**Background**

Schools and families want a model that a child of eight or more can build in one sitting and then keep on a shelf. Our wooden kits have no racing car yet. We need a plug-together wooden model of an open-wheel racing car, recognisable by its wings, mirrors, cockpit and free-standing wheels. It is for display, and nobody asks for it to be driven along the floor.

**Goals**

- A child builds it within 60 minutes, without tools, mess or drying time.
- No step needs a push of more than 100 N with the flat of both hands.
- The finished car stands on all four wheels on a flat shelf.
- It bears a resting hand of 20 N anywhere on top of the body between the front and rear wheels, and a brief press of 50 N in the middle.
- It survives knocks of 10 N lengthwise on the rear wing or a mirror, 10 N down and 5 N sideways on the rear wing, and 5 N down on a tip of the front wing.

**Constraints**

- Finished size: at most 240 mm long, 110 mm wide and 55 mm high, to fit classroom display compartments.
- Finished mass: at most 80 g, so that a fall from a shelf does little harm.
- Packed kit: at most 350 x 350 mm and 8 mm thick, so that a class set of 25 fits a box 200 mm deep.
- Use: dry rooms.
- Standard: EN 71 toy safety, for children over three.
- Volume: 5,000 kits a year.
- Maker: a small wooden-toy and teaching-kit firm with sawing, turning, routing, laser cutting, sanding, painting and printing, and suppliers of solid timber, boards, dowels, small hardware, plastic mouldings and packaging.

## Design

**Loads on a car that weighs almost nothing**

1. **The axles carry whatever the body bears.** The wheelbase is 129 mm. A 50 N press in the middle puts about 10 N on each front wheel and 15 N on each rear one. A 20 N hand at the edge of the nose, right over the front axle, puts 12 N on one front wheel. A knock on the rear wing acts 27.5 mm above the floor plate, so its fixing has to resist tilting.

**One sheet, and what follows from it**

2. **Every piece is cut from one 3 mm poplar plywood sheet.** A carved body with turned wheels cannot pack 8 mm thick. At 2 mm, the front axle's 23 MPa under the 50 N press would rise to 52 MPa (23 x 9/4), above an estimated strength of 35 MPa. At 4 mm, the same outlines would weigh 77 g, close to the limit for strength that nobody asked for. The pieces cover about 425 cm², so the mass is 425 x 0.3 x 0.45 = 57 g. Birch at 0.68 g/cm³ would give 87 g and miss the limit.

3. **The body is a box.** Floor and deck stand 13.5 mm apart on four walls. Filling the 66 mm width with upright plates instead would take 22 of them. At 88 x 13.5 mm each they weigh 35 g against about 6 g for the four walls, which brings the car to about 86 g.

4. **The nose is a stack of six profiles.** It slopes, and a hollow nose would need bevelled edges, which a vertical cut does not give. The stack is 18 mm wide. Its rear 20 mm is trapped between floor and deck, so it cannot droop. Instead it levers the deck's front edge up, with as much as 33 N under the 50 N press. A deck no wider than the nose would have 2.8 mm rims beside the nose tabs, and they would see 33 N x 15 mm / 8.4 mm³ = 59 MPa, above the estimated 35. So the deck widens from its front edge on, which leaves rims of 10.6 mm at the tabs' rear end and 31.8 mm³ for the two.

**Holding without glue**

5. **Tabs grip on their cut width.** Glue needs drying time, and screws need tools. Sheet thickness varies, so sheets are sorted to 3 ± 0.1 mm and openings allow 3.1 mm per plate. The grip lies along the cut direction: 0.1 mm for single tabs, 0.06 mm where many enter together. Twelve tabs enter the deck at an estimated 82 N in all. In proportion, 0.1 mm would take 137 N, over the limit. Every tab has a 0.4 x 0.6 mm lead-in.

6. **A collar binds the nose.** The front axle passes through all six plates and lines them up. An inverted U drops over the stack, passes through the axle's cut-outs and snaps 0.4 mm under its solid middle. It limits spreading and centres the axle.

**Wheels that stay put**

7. **The wheels sit on rectangular tenons.** Turning wheels would need round axles and retainers, and the car could roll off its shelf. Each wheel is three 3 mm discs, because a single 9 mm disc would not fit the pack. Front wheels are 31 mm across, and the rear ones 34 mm, as many such cars have larger rear wheels.

8. **The axles are flat bars, widest where they bend most.**
   - Front: 14.1 mm wide at the nose, less a 4 mm cut-out, leaves 10.1 mm. Under the 50 N press, 10.3 N x 33.3 mm / 15.15 mm³ = 23 MPa.
   - Rear: 15.1 mm wide at the chassis walls, where 14.7 N x 30.5 mm / 22.65 mm³ = 20 MPa. A 10.1 mm bar would see 30 MPa there.
   - Lugs on the rear axle lie between the chassis walls and stop it shifting sideways.

**A rear wing that leans on the floor**

9. **The end plates hook around the floor.** A 10 N rearward knock gives each plate 5 N x 29 mm = 145 N·mm. Two plain pegs 8.5 mm apart would see a 17 N pull, against an estimated grip of 10 N. So a foot reaches forward under the floor and a jaw rests on an ear behind it. The toe then presses up with 145 / 26 = 5.6 N, and the pegs are not pulled. Forks in the ears hold the legs sideways.

10. **The engine cover is a bound stack.** The roll hoop's window grips a fin and two cheeks. Their deck tabs are staggered, so that each has a closed slot.

**Making**

- All 43 pieces are cut by CO2 laser, inner openings before outlines. A router would leave its cutter's radius in the corners of 3 mm slots. At an estimated 13 minutes a kit, 5,000 kits take about 1,080 hours a year.
- Floor and deck: face grain lengthwise; webs between slots kept wide enough to survive pressing.
- Walls and nose plates: equal shoulder heights, and openings that line up through the stack.
- Axles: face grain along the bar; square shoulders as stops for the wheels.
- Discs: the hole is cut before the rim in one set-up, to stay centred.
- Wings: square edges only; the rear wing's 10° comes from slanted slots.
- Collar, hoop, mirrors and rear end plates: face grain upright, along legs and stems.
- Fin and cheeks: the tabs for the hoop line up. Front end plates: one flat shape for both sides. Strakes: nested in the gaps.
- Kerf: an error counts twice in a fit, so each batch starts with a kerf measurement and a test tab.
- Bought in: the plywood, with low-emission glue, and the packaging. There is no hardware.

**Assembly**

1. Slide the nose plates onto the front axle from both sides, inner ones first; snap the collar on.
2. Press the nose into the floor.
3. Slide the chassis walls onto the rear axle and press them into the floor, then the pod walls.
4. Press the deck down.
5. Join the rear wing to its end plates, tilt it 15° forward, slide the legs into the forks and swing it upright. This comes before the engine cover, which would be in its way.
6. Bind fin and cheeks with the hoop; press them into the deck.
7. Add the strakes from below, then the front wing with its end plates.
8. Push three discs onto each tenon, and add the mirrors.

**Check against the brief**

| Target | Verdict |
|---|---|
| Size | Met: 217 x 95 x 45 mm of at most 240 x 110 x 55 mm, declared as a nominal 210 x 95 x 50 mm |
| Mass | Met in poplar: 57 g of at most 80 g, declared as 60 g |
| Pack | To be shown: the pieces fill 45% of one 300 x 312 x 3 mm sheet, which leaves 5 mm of the 350 x 350 x 8 mm for instructions; its layout isn't in the model yet |
| 60 minutes | To be tested; estimate 30 to 45 |
| No tools, mess or drying | Tools and drying: met, with no hardware or glue. Mess: to be tested, as laser-browned edges may mark fingers |
| Push of 100 N | To be tested; estimate 82 N at the deck |
| Four wheels down | To be tested; level by dimensions, but the slots have play |
| 20 N hand | To be tested: just behind the nose it puts 14 N on the front axle and 14 x 39 / 24 = 23 N on the deck's front edge, so 23 x 15 / 31.8 = 11 MPa in the rims beside the nose tabs. At the edge of the nose it puts 12 N x 33.3 / 15.15 = 26 MPa in the front axle, and the deck's flanks overhang the nose by up to about 12 mm and the chassis walls by up to about 21 mm |
| 50 N press | To be tested: 23 MPa in the front axle against an estimated 35, and up to 33 N x 15 mm / 31.8 mm³ = 16 MPa in the deck's rims beside the nose tabs, if the nose bears only on the deck's front edge. The deck must bear both the hand and the press in a test before release, and its tabs must hold its front down against the nose |
| Knocks | Missed at the mirrors, the rest to be tested; see below. The forks' stress under the 5 N sideways is still to be worked out |
| Dry rooms | To be tested: the grips may ease as the wood dries |
| EN 71 | To be tested |
| 5,000 a year | To be tested; an estimated 1,080 hours of cutting a year |

**Weak spots still open**

- The rear end plates' feet clear the table by only 1.25 mm. Their depth is needed for the rearward knock.
- A forward knock on the rear wing is held only by peg friction, an estimated 3 to 5 N on each peg of about 10. That grip must be measured before release.
- The mirror stem sees about 6 MPa of torsion, near poplar's limit, from a knock on the middle of the head. At its outer edge it sees 10 N x 8.5 mm / 5.6 mm³ = 15 MPa, so the stem must become wider or the head shorter.
- A 5 N push on a front wing tip asks about 5 N of each nose tab, of an estimated 8, also to be measured.
- The deck runs 8 mm behind the rear axle, and the rear wing's centre about 25 mm. A hand on either tips the car back. The 10 N knock down on the wing thus lands the end plates' feet on the table, and their stress has yet to be worked out.
- A kerf 0.03 mm wider than measured takes away the light grips altogether, as 2 x 0.03 = 0.06 mm. One as much narrower doubles them, and the deck would take 164 N. The test tab must stop both.

design.py (build123d, millimetres) builds the pieces and their assembly, and ends with product, the parts list, where each made piece names the folder of its shop programs. Its other words: bodies: what moves as one, the first standing still; joins: how the copies of a body hold; order: each copy with the way it comes from, and how far; carries: the load of its use; yearly: how many are made in a year; spec: the ratings, loads, sizes and flows of such a product; turn: leaves its place by turning.

FILE: design.py
"""Plug-together race car: 43 pieces, laser-cut from poplar plywood and put together without glue.

x runs across the car, y from nose to tail (0 at the deck's front edge), z up from the table.
Every piece is drawn flat, as it lies on the laser.
"""

from math import radians, tan

from build123d import *


# Sheet and joints
T = 3  # every slot and stack follows this: set it to the measured batch of sheet
SPREAD = 0.1  # the sheets of a batch are sorted to T within this
SLOT = T + SPREAD  # the room for one plate; a stack has it for each of its plates
GRIP, LIGHT_GRIP = 0.1, 0.06  # a tab's oversize in its slot; the light one where many enter at once
LEAD_W, LEAD_L = 0.4, 0.6  # the lead-in on both corners of every tab and tenon
GAP = 0.25  # at each cut edge that only guides or passes another
TAB, WALL_TAB, PEG = 5, 6, 3
# The face grain runs along a piece's x, or along its y where it has to follow stems and legs
GRAIN_ALONG_Y = ("Floor", "Deck", "Collar", "Roll hoop", "Mirror", "Rear end plate")

# Wheels and axles
FRONT_D, REAR_D, DISCS = 31, 34, 3
FRONT_AXLE_Y, REAR_AXLE_Y = -15, 114
FRONT_SHOULDER, REAR_SHOULDER = 38.5, 35
AXLE_W, AXLE_BELLY = 10, 14
WISHBONE_ROOT, WISHBONE_TIP, WISHBONE_END = 4, 1.2, 35
REAR_SEAT, REAR_FLARE_X, AXLE_LUG = 15, 19, 3  # the rear axle widens forward to its seats in the walls
REAR_SEAT_Y = (AXLE_W - REAR_SEAT) / 2

# Levels
WALL_H = 13.5
FLOOR_TOP = (REAR_D - WALL_H) / 2  # the rear axle lies half way up the walls, so they fit either way up
DECK_TOP = FLOOR_TOP + WALL_H + T

# Floor and deck
TAIL, BODY_HALF = 122, 33
FLOOR_FRONT, FLOOR_CORNER = 4, 47.5
DECK_SHOULDER, DECK_CORNER, DECK_TAIL_HALF = 21.5, 51, 20
HIP, WAIST, WAIST_R = (BODY_HALF, 97), (21.5, 107), 15
COCKPIT_W, COCKPIT_L = 14, 20
HOOK_Y = TAIL + GAP  # where end plates and strakes pass behind the floor
EAR_W, EAR_L, FORK_L = 10.5, 7, 7  # each rear corner runs on as a seat and a fork for an end plate's leg

# Walls: y of the front edge and of the first tab
WALL_PITCH = 35
POD_X, POD_FRONT, POD_TAB_Y, POD_L = 21, 43.5, 58, 64
CHASSIS_X, CHASSIS_FRONT, CHASSIS_TAB_Y = 7.5, 34, 42

# Nose
NOSE_PLATES = 6
NOSE_W, NOSE_H = NOSE_PLATES * T, WALL_H + T
NOSE_OUTER_X = (NOSE_W - T) / 2
NOSE_TIP, NOSE_END, NOSE_TAB_Y = -58, 24, 12.5
TIP_H, TIP_R = 9.5, 4.5
INTAKE_L, INTAKE_H, INTAKE_LIP = 4.5, 3.5, 1.5
NOSE_ROOM, FRONT_AXLE_UP = NOSE_PLATES * SLOT, FRONT_D / 2 - FLOOR_TOP
BARB = 0.4  # the collar's legs snap this far under the axle's bridge
BARB_LEAD = (0.6, 1.2)  # the ramps at their tips
BRIDGE = NOSE_ROOM + 2 * BARB

# Front wing, from the middle of its slot; the fences are its end plates
FRONT_WING_Y, FRONT_WING_HALF = -54, 46
BEAK_TIP, BEAK_ROOT, BEAK_R = -10.5, (3, -8), 2
WING_TIP_FRONT, WING_TIP_L, WING_NOTCH = 1, 20, 7.5
TRAIL_MIDDLE, TRAIL_KNEE = 9, (30, 13.5)
FENCE_UP, FENCE_DOWN, FENCE_INSET = 6.5, 2, 2.5
FENCE_BEVEL, FENCE_HEEL, FENCE_SCOOP_R = 4, 1, 7

# Engine cover, from the back of the roll hoop
COVER_Y = 71.5
FIN_TABS, CHEEK_TABS = (10.5, 36.5), (18.5, 44.5)  # staggered, so that each has a closed slot
COVER_ROOM, COVER_L = 3 * SLOT, TAIL - COVER_Y
FIN_H, FIN_PEAK, FIN_TAIL_H, FIN_BEVEL = 17.5, 26.5, 9.5, (2, 3.5)
CHEEK_H, CHEEK_TAIL_H, CHEEK_CREST, CHEEK_DIP, CHEEK_R = 15, 4.5, (14.5, 12), (23, 6.5), 12
HOOP_W, HOOP_H, HOOP_R = 16, 18, 7
WINDOW_H, WINDOW_Z, AIR_D, AIR_Z = 7, 7.5, 3, 15

# Mirrors
MIRROR_X, MIRROR_Y = 10.5, 49.5
MIRROR_H, MIRROR_HEAD, MIRROR_R, MIRROR_FOOT = 8.5, (10, 4.5), 3.5, (8, 1.5)

# Rear wing and its end plates; the wing's centre is measured from the plates' front edge and the floor's top
END_X, END_L, END_H, END_PANEL_H, END_R = 27, 31, 34.5, 14, 3
END_PEGS_Y = (105.5, 114)
END_LEG, END_HEEL, END_FOOT_H = 8, 15, 6  # the leg widens down to the foot
END_TOE_Y, END_TOE_H, END_SOLE_Y = 101, 1.5, 120
END_JAW, END_SWING = 2, 15  # the jaw's flat on the floor's ear, and the angle at which it is hooked on
END_PIVOT, END_THROAT_R = EAR_L - GAP - END_JAW, 1
REAR_WING_AT, REAR_WING_CHORD, REAR_WING_ANGLE = (16.5, 27.5), 25, 10

# Diffuser
STRAKE_XS, STRAKE_PEG_Y, STRAKE_OUT = (14, 20), 117.5, 8
STRAKE_TOE_Y = 113

SIDES = (-1, 1)
LOW_LEFT, LOW_MIDDLE = (Align.MIN, Align.MIN), (Align.CENTER, Align.MIN)
UP, DOWN, TO_LEFT, TO_RIGHT = 0, 180, 90, -90  # the way a tab points on the sheet


def tabs(width, way, *roots, length=T):
    """Tabs that stand out from their roots and end in a lead-in."""
    half, tip, ramp = width / 2, width / 2 - LEAD_W, length - LEAD_L
    with Locations(*roots):
        Polygon((-half, 0), (half, 0), (half, ramp), (tip, length), (-tip, length), (-half, ramp),
                rotation=way, align=None)


def tenons(shoulder, length):
    """One at each end of a bar that lies along x."""
    tabs(TAB + GRIP, TO_LEFT, (-shoulder, 0), length=length)
    tabs(TAB + GRIP, TO_RIGHT, (shoulder, 0), length=length)


def slots(width, height, *centres):
    with Locations(*centres):
        Rectangle(width, height, mode=Mode.SUBTRACT)


def mouth(width, way, at, flare, depth):
    """The lead-in of an open notch."""
    half = width / 2
    with Locations(at):
        Polygon((-half - flare, 0), (half + flare, 0), (half, depth), (-half, depth),
                rotation=way, align=None, mode=Mode.SUBTRACT)


def round_corners(sketch, radius, *corners):
    fillet([sketch.vertices().sort_by_distance(corner)[0] for corner in corners], radius)


def wall_slots():
    """The same in floor and deck."""
    for x, y in (CHASSIS_X, CHASSIS_TAB_Y), (POD_X, POD_TAB_Y):
        slots(SLOT, WALL_TAB, (x, y), (x, y + WALL_PITCH))


def wall_tabs():
    for way, z in (DOWN, 0), (UP, WALL_H):
        tabs(WALL_TAB + LIGHT_GRIP, way, (0, z), (WALL_PITCH, z))


def cover_tabs(ys):
    """Two down into the deck and one forward into the roll hoop."""
    tabs(TAB + LIGHT_GRIP, DOWN, *[(y, 0) for y in ys])
    tabs(WINDOW_H + LIGHT_GRIP, TO_LEFT, (0, WINDOW_Z))


def make_floor():
    with BuildPart() as floor:
        with BuildSketch():
            Polygon((0, FLOOR_FRONT), (NOSE_W / 2, FLOOR_FRONT), (BODY_HALF, FLOOR_CORNER),
                    (BODY_HALF, TAIL), (0, TAIL), align=None)
            with Locations((BODY_HALF - EAR_W, TAIL)):
                Rectangle(EAR_W, EAR_L + FORK_L, align=LOW_LEFT)
            slots(SLOT, FORK_L, (END_X, TAIL + EAR_L + FORK_L / 2))
            mouth(SLOT, DOWN, (END_X, TAIL + EAR_L + FORK_L), LEAD_W, LEAD_L)
            wall_slots()
            slots(SLOT, PEG, *[(END_X, y) for y in END_PEGS_Y], *[(x, STRAKE_PEG_Y) for x in STRAKE_XS])
            # The outer plates of a stack shift with the thickness of those between them
            slots(SLOT + (NOSE_PLATES - 1) * SPREAD, TAB, (NOSE_OUTER_X, NOSE_TAB_Y))
            mirror(about=Plane.YZ)
        extrude(amount=T)
    return floor.part


def make_deck():
    with BuildPart() as deck:
        with BuildSketch() as plan:
            # It widens from the front edge on, to leave strong rims beside the nose's tabs
            Polygon((0, 0), (NOSE_W / 2, 0), (DECK_SHOULDER, NOSE_END),
                    (BODY_HALF, DECK_CORNER), HIP, WAIST, (DECK_TAIL_HALF, TAIL), (0, TAIL), align=None)
            round_corners(plan, WAIST_R, HIP, WAIST)
            wall_slots()
            slots(PEG, SLOT, (MIRROR_X, MIRROR_Y))
            slots(SLOT + SPREAD, TAB, *[(T + SPREAD / 2, COVER_Y + y) for y in CHEEK_TABS])
            mirror(about=Plane.YZ)
            slots(NOSE_ROOM - 2 * SLOT, TAB, (0, NOSE_TAB_Y))
            slots(SLOT, TAB, *[(0, COVER_Y + y) for y in FIN_TABS])
            # Cockpit, with a notch behind it for the roll hoop's foot
            straight = COCKPIT_L - COCKPIT_W / 2
            with Locations((0, COVER_Y - T - straight)):
                Circle(COCKPIT_W / 2, mode=Mode.SUBTRACT)
                Rectangle(COCKPIT_W, straight, align=LOW_MIDDLE, mode=Mode.SUBTRACT)
            slots(TAB, T, (0, COVER_Y - T / 2))
        extrude(amount=T)
    return deck.part


def make_pod_wall():
    with BuildPart() as wall:
        with BuildSketch():
            with Locations((POD_FRONT - POD_TAB_Y, 0)):
                Rectangle(POD_L, WALL_H, align=LOW_LEFT)
            wall_tabs()
        extrude(amount=T)
    return wall.part


def make_chassis_wall():
    with BuildPart() as wall:
        with BuildSketch():
            with Locations((CHASSIS_FRONT - CHASSIS_TAB_Y, 0)):
                Rectangle(TAIL - CHASSIS_FRONT, WALL_H, align=LOW_LEFT)
            wall_tabs()
            slots(REAR_SEAT, SLOT, (REAR_AXLE_Y + REAR_SEAT_Y - CHASSIS_TAB_Y, WALL_H / 2))
        extrude(amount=T)
    return wall.part


def nose_profile(sketch):
    """The outline of all nose plates, with the collar's notch, the axle's slot and the front wing's tab."""
    tip = (NOSE_TIP, TIP_H)
    Polygon((NOSE_TIP, 0), (NOSE_END, 0), (NOSE_END, WALL_H), (-GAP, WALL_H), (-GAP, NOSE_H),
            (FRONT_AXLE_Y - SLOT / 2, NOSE_H), tip, align=None)
    round_corners(sketch, TIP_R, tip)
    tabs(TAB + LIGHT_GRIP, DOWN, (FRONT_WING_Y, 0))
    slots(SLOT, T, (FRONT_AXLE_Y, NOSE_H - T / 2))
    slots(AXLE_BELLY, SLOT, (FRONT_AXLE_Y, FRONT_AXLE_UP))


def make_outer_nose_plate():
    with BuildPart() as plate:
        with BuildSketch() as profile:
            nose_profile(profile)
            tabs(TAB + GRIP, DOWN, (NOSE_TAB_Y, 0))  # into the floor
        extrude(amount=T)
    return plate.part


def make_inner_nose_plate():
    with BuildPart() as plate:
        with BuildSketch() as profile:
            nose_profile(profile)
            tabs(TAB + LIGHT_GRIP, UP, (NOSE_TAB_Y, WALL_H))
            with Locations((NOSE_TIP, INTAKE_LIP)):
                Rectangle(INTAKE_L, INTAKE_H, align=LOW_LEFT, mode=Mode.SUBTRACT)
        extrude(amount=T)
    return plate.part


def make_collar():
    with BuildPart() as collar:
        with BuildSketch():
            Rectangle(NOSE_ROOM + 2 * T, NOSE_H, align=LOW_MIDDLE)
            Rectangle(NOSE_ROOM, NOSE_H - T, align=LOW_MIDDLE, mode=Mode.SUBTRACT)
            slots(BRIDGE - LIGHT_GRIP, T + GAP, (0, FRONT_AXLE_UP))  # the axle's bridge snaps in here
            mouth(NOSE_ROOM, UP, (0, 0), *BARB_LEAD)
        extrude(amount=T)
    return collar.part


def make_front_axle():
    bridge, belly = BRIDGE / 2, (AXLE_BELLY + GRIP) / 2
    with BuildPart() as axle:
        with BuildSketch():
            with BuildLine():
                TangentArc((NOSE_W / 2, belly), (FRONT_SHOULDER, AXLE_W / 2), tangent=(1, 0))
                Polyline((FRONT_SHOULDER, AXLE_W / 2), (FRONT_SHOULDER, 0), (0, 0), (0, belly), (NOSE_W / 2, belly))
            make_face()
            mirror(about=Plane.XZ)
            # Wishbone cut-out; the collar's leg passes through its root
            Polygon((bridge, -WISHBONE_ROOT / 2), (WISHBONE_END, -WISHBONE_TIP / 2), (WISHBONE_END, WISHBONE_TIP / 2),
                    (bridge, WISHBONE_ROOT / 2), align=None, mode=Mode.SUBTRACT)
            with Locations((WISHBONE_END, 0)):
                Circle(WISHBONE_TIP / 2, mode=Mode.SUBTRACT)
            mirror(about=Plane.YZ)
            tenons(FRONT_SHOULDER, DISCS * T)
        extrude(amount=T)
    return axle.part


def make_rear_axle():
    wall, seat = CHASSIS_X + T / 2, REAR_SEAT_Y - (REAR_SEAT + GRIP) / 2
    with BuildPart() as axle:
        with BuildSketch():
            Polygon((0, 0), (0, seat), (wall, seat), (REAR_FLARE_X, -AXLE_W / 2), (REAR_FLARE_X, 0), align=None)
            mirror(about=Plane.YZ)
            Rectangle(2 * REAR_SHOULDER, AXLE_W + GRIP)
            tenons(REAR_SHOULDER, DISCS * T)
            with Locations((0, REAR_SEAT_Y)):  # lugs between the chassis walls
                Rectangle(2 * (CHASSIS_X - GAP) - T, REAR_SEAT + 2 * AXLE_LUG)
        extrude(amount=T)
    return axle.part


def wheel_disc(diameter):
    with BuildPart() as disc:
        with BuildSketch():
            Circle(diameter / 2)
            slots(TAB, SLOT, (0, 0))
        extrude(amount=T)
    return disc.part


def make_front_disc():
    return wheel_disc(FRONT_D)


def make_rear_disc():
    return wheel_disc(REAR_D)


def make_front_wing():
    rear, notch = WING_TIP_FRONT + WING_TIP_L, WING_TIP_FRONT + WING_NOTCH
    with BuildPart() as wing:
        with BuildSketch() as plan:
            with BuildLine():
                middle = TangentArc((0, TRAIL_MIDDLE), TRAIL_KNEE, tangent=(1, 0))
                sweep = TangentArc(TRAIL_KNEE, (FRONT_WING_HALF - T, rear), tangent=middle % 1)
                Polyline(sweep @ 1, (FRONT_WING_HALF, rear), (FRONT_WING_HALF, WING_TIP_FRONT),
                         BEAK_ROOT, (0, BEAK_TIP), middle @ 0)
            make_face()
            slots(T, TAB, (FRONT_WING_HALF - T / 2, notch))
            mouth(TAB, TO_LEFT, (FRONT_WING_HALF, notch), LEAD_W, LEAD_L)
            mirror(about=Plane.YZ)
            round_corners(plan, BEAK_R, (0, BEAK_TIP))
            slots(NOSE_ROOM, TAB, (0, 0))
        extrude(amount=T)
    return wing.part


def make_front_end_plate():
    """Its origin is the wing's upper front corner."""
    bottom, heel, top_rear = -T - FENCE_DOWN, (WING_TIP_L, FENCE_HEEL), (WING_TIP_L - FENCE_INSET, FENCE_UP)
    with BuildPart() as plate:
        with BuildSketch():
            with BuildLine():
                Polyline(top_rear, (FENCE_INSET, FENCE_UP), (0, FENCE_UP - FENCE_BEVEL), (0, bottom),
                         (WING_TIP_L, bottom), heel)
                RadiusArc(heel, top_rear, FENCE_SCOOP_R)
            make_face()
            slots(WING_TIP_L, SLOT, (WING_TIP_L / 2, -T / 2))
            with Locations((WING_NOTCH, -T / 2)):
                Rectangle(TAB + GRIP, SLOT)
        extrude(amount=T)
    return plate.part


def make_fin():
    with BuildPart() as fin:
        with BuildSketch():
            Polygon((0, 0), (COVER_L, 0), (COVER_L, FIN_TAIL_H), (FIN_PEAK, FIN_H), (FIN_BEVEL[0], FIN_H),
                    (0, FIN_H - FIN_BEVEL[1]), align=None)
            cover_tabs(FIN_TABS)
        extrude(amount=T)
    return fin.part


def make_cheek():
    with BuildPart() as cheek:
        with BuildSketch() as profile:
            Polygon((0, 0), (COVER_L, 0), (COVER_L, CHEEK_TAIL_H), CHEEK_DIP, CHEEK_CREST, (0, CHEEK_H), align=None)
            round_corners(profile, CHEEK_R, CHEEK_DIP, CHEEK_CREST)
            cover_tabs(CHEEK_TABS)
        extrude(amount=T)
    return cheek.part


def make_roll_hoop():
    with BuildPart() as hoop:
        with BuildSketch() as profile:
            Rectangle(HOOP_W, HOOP_H, align=LOW_MIDDLE)
            fillet(profile.vertices().group_by(Axis.Y)[-1], HOOP_R)
            Rectangle(TAB - 2 * GAP, T, align=(Align.CENTER, Align.MAX))  # guides in the deck's notch
            slots(COVER_ROOM, WINDOW_H, (0, WINDOW_Z))
            with Locations((0, AIR_Z)):
                Circle(AIR_D / 2, mode=Mode.SUBTRACT)
        extrude(amount=T)
    return hoop.part


def make_mirror():
    with BuildPart() as wing_mirror:
        with BuildSketch() as profile:
            with Locations((-PEG / 2, MIRROR_H)):
                Rectangle(*MIRROR_HEAD, align=(Align.MIN, Align.MAX))
            round_corners(profile, MIRROR_R, (MIRROR_HEAD[0] - PEG / 2, MIRROR_H))
            Rectangle(PEG, MIRROR_H, align=LOW_MIDDLE)
            Rectangle(*MIRROR_FOOT, align=LOW_MIDDLE)
            tabs(PEG + GRIP, DOWN, (0, 0))
        extrude(amount=T)
    return wing_mirror.part


def make_rear_wing():
    with BuildPart() as wing:
        with BuildSketch():
            Rectangle(2 * END_X - T, REAR_WING_CHORD)
            tenons(END_X - T / 2, T)
        extrude(amount=T)
    return wing.part


def make_rear_end_plate():
    """Its origin is on its front edge, level with the floor's top."""
    # Its jaw rests on the floor's ear; the foot swings up under the floor, bears there and plugs in
    toe, sole, panel = END_TOE_Y - HOOK_Y, -T - END_FOOT_H, END_H - END_PANEL_H
    slope, back = tan(radians(END_SWING)), EAR_L + END_THROAT_R / 2
    throat = (back, -SLOT - (back - END_PIVOT) * slope)
    with BuildPart() as plate:
        with BuildSketch() as profile:
            Polygon((toe, -T - END_TOE_H), (END_SOLE_Y - HOOK_Y, sole), (END_HEEL, sole), (END_HEEL, 0),
                    (END_LEG, panel), (END_L, panel), (END_L, END_H), (0, END_H), (0, -T), (toe, -T), align=None)
            round_corners(profile, END_R, (END_L, END_H), (END_HEEL, sole))
            # The notch for the ear opens by the swing: above in front of the pivot, below behind it
            Polygon((0, -T), (END_PIVOT, -SLOT), throat, (back, 0), (END_PIVOT, 0), (0, END_PIVOT * slope),
                    align=None, mode=Mode.SUBTRACT)
            round_corners(profile, END_THROAT_R, throat)
            round_corners(profile, END_THROAT_R / 2, (back, 0))
            tabs(PEG + GRIP, UP, *[(y - HOOK_Y, -T) for y in END_PEGS_Y])
            slots(TAB, SLOT, Location(REAR_WING_AT, REAR_WING_ANGLE))
        extrude(amount=T)
    return plate.part


def make_strake():
    """Its origin is the upper front corner of its blade."""
    # It hooks under the floor's rim
    toe = STRAKE_TOE_Y - HOOK_Y
    with BuildPart() as strake:
        with BuildSketch():
            Polygon((toe, -2 * T), (T, -2 * T), (T, -T), (STRAKE_OUT, -T), (STRAKE_OUT, 0),
                    (0, 0), (0, -T), (toe, -T), align=None)
            tabs(PEG + GRIP, UP, (STRAKE_PEG_Y - HOOK_Y, -T))
        extrude(amount=T)
    return strake.part


def flat(y, z, angle=0):
    """The place of a level plate whose mid-thickness is at z."""
    return Location((0, y, z), (angle, 0, 0)) * Pos(Z=-T / 2)


def along(x, y, z):
    """The place of an upright plate that runs along the car, its mid-thickness at x."""
    return Plane.YZ.location * Pos(y, z, x - T / 2)


def across(x, y, z, turn=0):
    """The place of an upright plate that faces forward, its mid-thickness at y."""
    return Location((x, y, z), (90, turn, 0)) * Pos(Z=-T / 2)


def disc_xs(shoulder):
    return [side * (shoulder + (k + 0.5) * T) for side in SIDES for k in range(DISCS)]

if __name__ == "__main__":
    inner_xs = [k * T - NOSE_OUTER_X for k in range(1, NOSE_PLATES - 1)]
    assembly = Compound(children=[
        flat(0, FLOOR_TOP - T / 2) * make_floor(),  # Floor-1
        flat(0, DECK_TOP - T / 2) * make_deck(),  # Deck-1
        *[along(s * POD_X, POD_TAB_Y, FLOOR_TOP) * make_pod_wall() for s in SIDES],  # Pod wall
        *[along(s * CHASSIS_X, CHASSIS_TAB_Y, FLOOR_TOP) * make_chassis_wall() for s in SIDES],  # Chassis wall
        *[along(x, 0, FLOOR_TOP) * make_inner_nose_plate() for x in inner_xs],  # Inner nose plate
        *[along(s * NOSE_OUTER_X, 0, FLOOR_TOP) * make_outer_nose_plate() for s in SIDES],  # Outer nose plate
        across(0, FRONT_AXLE_Y, FLOOR_TOP) * make_collar(),  # Collar-1
        flat(FRONT_AXLE_Y, FRONT_D / 2) * make_front_axle(),  # Front axle-1
        flat(REAR_AXLE_Y, REAR_D / 2) * make_rear_axle(),  # Rear axle-1
        *[along(x, FRONT_AXLE_Y, FRONT_D / 2) * make_front_disc() for x in disc_xs(FRONT_SHOULDER)],  # Front disc
        *[along(x, REAR_AXLE_Y, REAR_D / 2) * make_rear_disc() for x in disc_xs(REAR_SHOULDER)],  # Rear disc
        flat(FRONT_WING_Y, FLOOR_TOP - T / 2) * make_front_wing(),  # Front wing-1
        *[along(s * (FRONT_WING_HALF - T / 2), FRONT_WING_Y + WING_TIP_FRONT, FLOOR_TOP) * make_front_end_plate()
          for s in SIDES],  # Front end plate
        along(0, COVER_Y, DECK_TOP) * make_fin(),  # Fin-1
        *[along(s * T, COVER_Y, DECK_TOP) * make_cheek() for s in SIDES],  # Cheek
        across(0, COVER_Y - T / 2, DECK_TOP) * make_roll_hoop(),  # Roll hoop-1
        *[across(s * MIRROR_X, MIRROR_Y, DECK_TOP, 180 if s < 0 else 0) * make_mirror() for s in SIDES],  # Mirror
        flat(HOOK_Y + REAR_WING_AT[0], FLOOR_TOP + REAR_WING_AT[1], REAR_WING_ANGLE) * make_rear_wing(),  # Rear wing-1
        *[along(s * END_X, HOOK_Y, FLOOR_TOP) * make_rear_end_plate() for s in SIDES],  # Rear end plate
        *[along(s * x, HOOK_Y, FLOOR_TOP) * make_strake() for s in SIDES for x in STRAKE_XS],  # Strake
    ])


def copies(name, count):
    return [f"{name}-{k + 1}" for k in range(count)]


def pressed(pieces, host):
    return [[piece, host, "press"] for piece in pieces]


def put(way, travel, *pieces):
    return {"put": list(pieces), "from": way, "travel": travel}

def from_both_sides(travel, names):
    """One plate a step: the first half from the left, the rest from the right."""
    half = len(names) // 2
    return [put(LEFT, travel, name) for name in names[:half]] + [put(RIGHT, travel, name) for name in names[half:]]


LEFT, RIGHT, FRONT, BACK, ABOVE, BELOW = [-1, 0, 0], [1, 0, 0], [0, -1, 0], [0, 1, 0], [0, 0, 1], [0, 0, -1]
PIECES = ["Floor", "Deck", "Pod wall", "Chassis wall", "Inner nose plate", "Outer nose plate", "Collar", "Front axle",
          "Rear axle", "Front disc", "Rear disc", "Front wing", "Front end plate", "Fin", "Cheek", "Roll hoop",
          "Mirror", "Rear wing", "Rear end plate", "Strake"]
inner, outer = copies("Inner nose plate", NOSE_PLATES - 2), copies("Outer nose plate", 2)
pods, chassis, cheeks = copies("Pod wall", 2), copies("Chassis wall", 2), copies("Cheek", 2)
front_discs, rear_discs = copies("Front disc", 2 * DISCS), copies("Rear disc", 2 * DISCS)
front_ends, rear_ends = copies("Front end plate", 2), copies("Rear end plate", 2)
cover = ["Fin-1", *cheeks]
mirrors, strakes = copies("Mirror", 2), copies("Strake", 2 * len(STRAKE_XS))

product = {
    "name": "Plywood race car kit",
    "yearly": 5000,
    "pieces": {name: {"folder": name.lower().replace(" ", "_"), "material": "plywood", "finish": "poplar plywood"}
               for name in PIECES},
    "bodies": {"car": ["Floor-1"]},  # a standing model: the wheels sit on rectangular tenons and do not turn
    # Each joint grips between two cut edges only, and stacked plates share a slot
    "joins": [
        *pressed(pods + chassis + outer + rear_ends + strakes, "Floor-1"),
        *pressed(pods + chassis + inner + cover + mirrors, "Deck-1"),
        *pressed(inner + outer + front_discs, "Front axle-1"),
        ["Collar-1", "Front axle-1", "snap"],
        *pressed(chassis + rear_discs, "Rear axle-1"),
        *pressed(cover, "Roll hoop-1"),
        *pressed(inner + outer + front_ends, "Front wing-1"),
        *pressed(rear_ends, "Rear wing-1"),
    ],
    "order": [
        {"put": ["Floor-1"]},
        {"group": "nose", "steps": [
            {"put": ["Front axle-1"]},
            *from_both_sides(55, [inner[1], inner[0], outer[0], inner[2], inner[3], outer[1]]),
            put(ABOVE, 25, "Collar-1")]},
        put(ABOVE, 20, "@nose"),
        {"group": "chassis", "steps": [{"put": ["Rear axle-1"]}, *from_both_sides(45, chassis)]},
        put(ABOVE, 25, "@chassis"),
        put(ABOVE, 25, *pods),
        put(ABOVE, 20, "Deck-1"),
        {"group": "rear wing", "steps": [{"put": ["Rear wing-1"]}, *from_both_sides(10, rear_ends)]},
        {**put(BACK, 40, "@rear wing"),
         "turn": {"at": [0, TAIL + END_PIVOT, FLOOR_TOP - T / 2], "axis": RIGHT, "angle": END_SWING}},
        {"group": "engine cover", "steps": [
            {"put": ["Fin-1"]}, *from_both_sides(10, cheeks), put(FRONT, 10, "Roll hoop-1")]},
        put(ABOVE, 20, "@engine cover"),
        put(BELOW, 10, *strakes),
        {"group": "front wing", "steps": [{"put": ["Front wing-1"]}, *from_both_sides(10, front_ends)]},
        put(BELOW, 15, "@front wing"),
        *from_both_sides(15, front_discs),
        *from_both_sides(15, rear_discs),
        put(ABOVE, 20, *mirrors),
    ],
    "carries": [{"on": ["Deck-1"], "newtons": 20}],  # a hand that rests on it; a brief press is among the loads
    "spec": {
        "size": [210, 95, 50],
        "grams": 60,
        "loads": [  # a hand on the deck, and knocks on what stands out
            {"on": "Deck-1", "newtons": 50, "way": BELOW},
            *[{"on": "Rear wing-1", "newtons": 10, "way": way} for way in (BACK, FRONT, BELOW)],
            {"on": "Rear wing-1", "newtons": 5, "way": LEFT},
            {"on": "Front end plate-1", "newtons": 5, "way": BELOW},
            {"on": "Mirror-1", "newtons": 10, "way": BACK},
        ],
    },
}
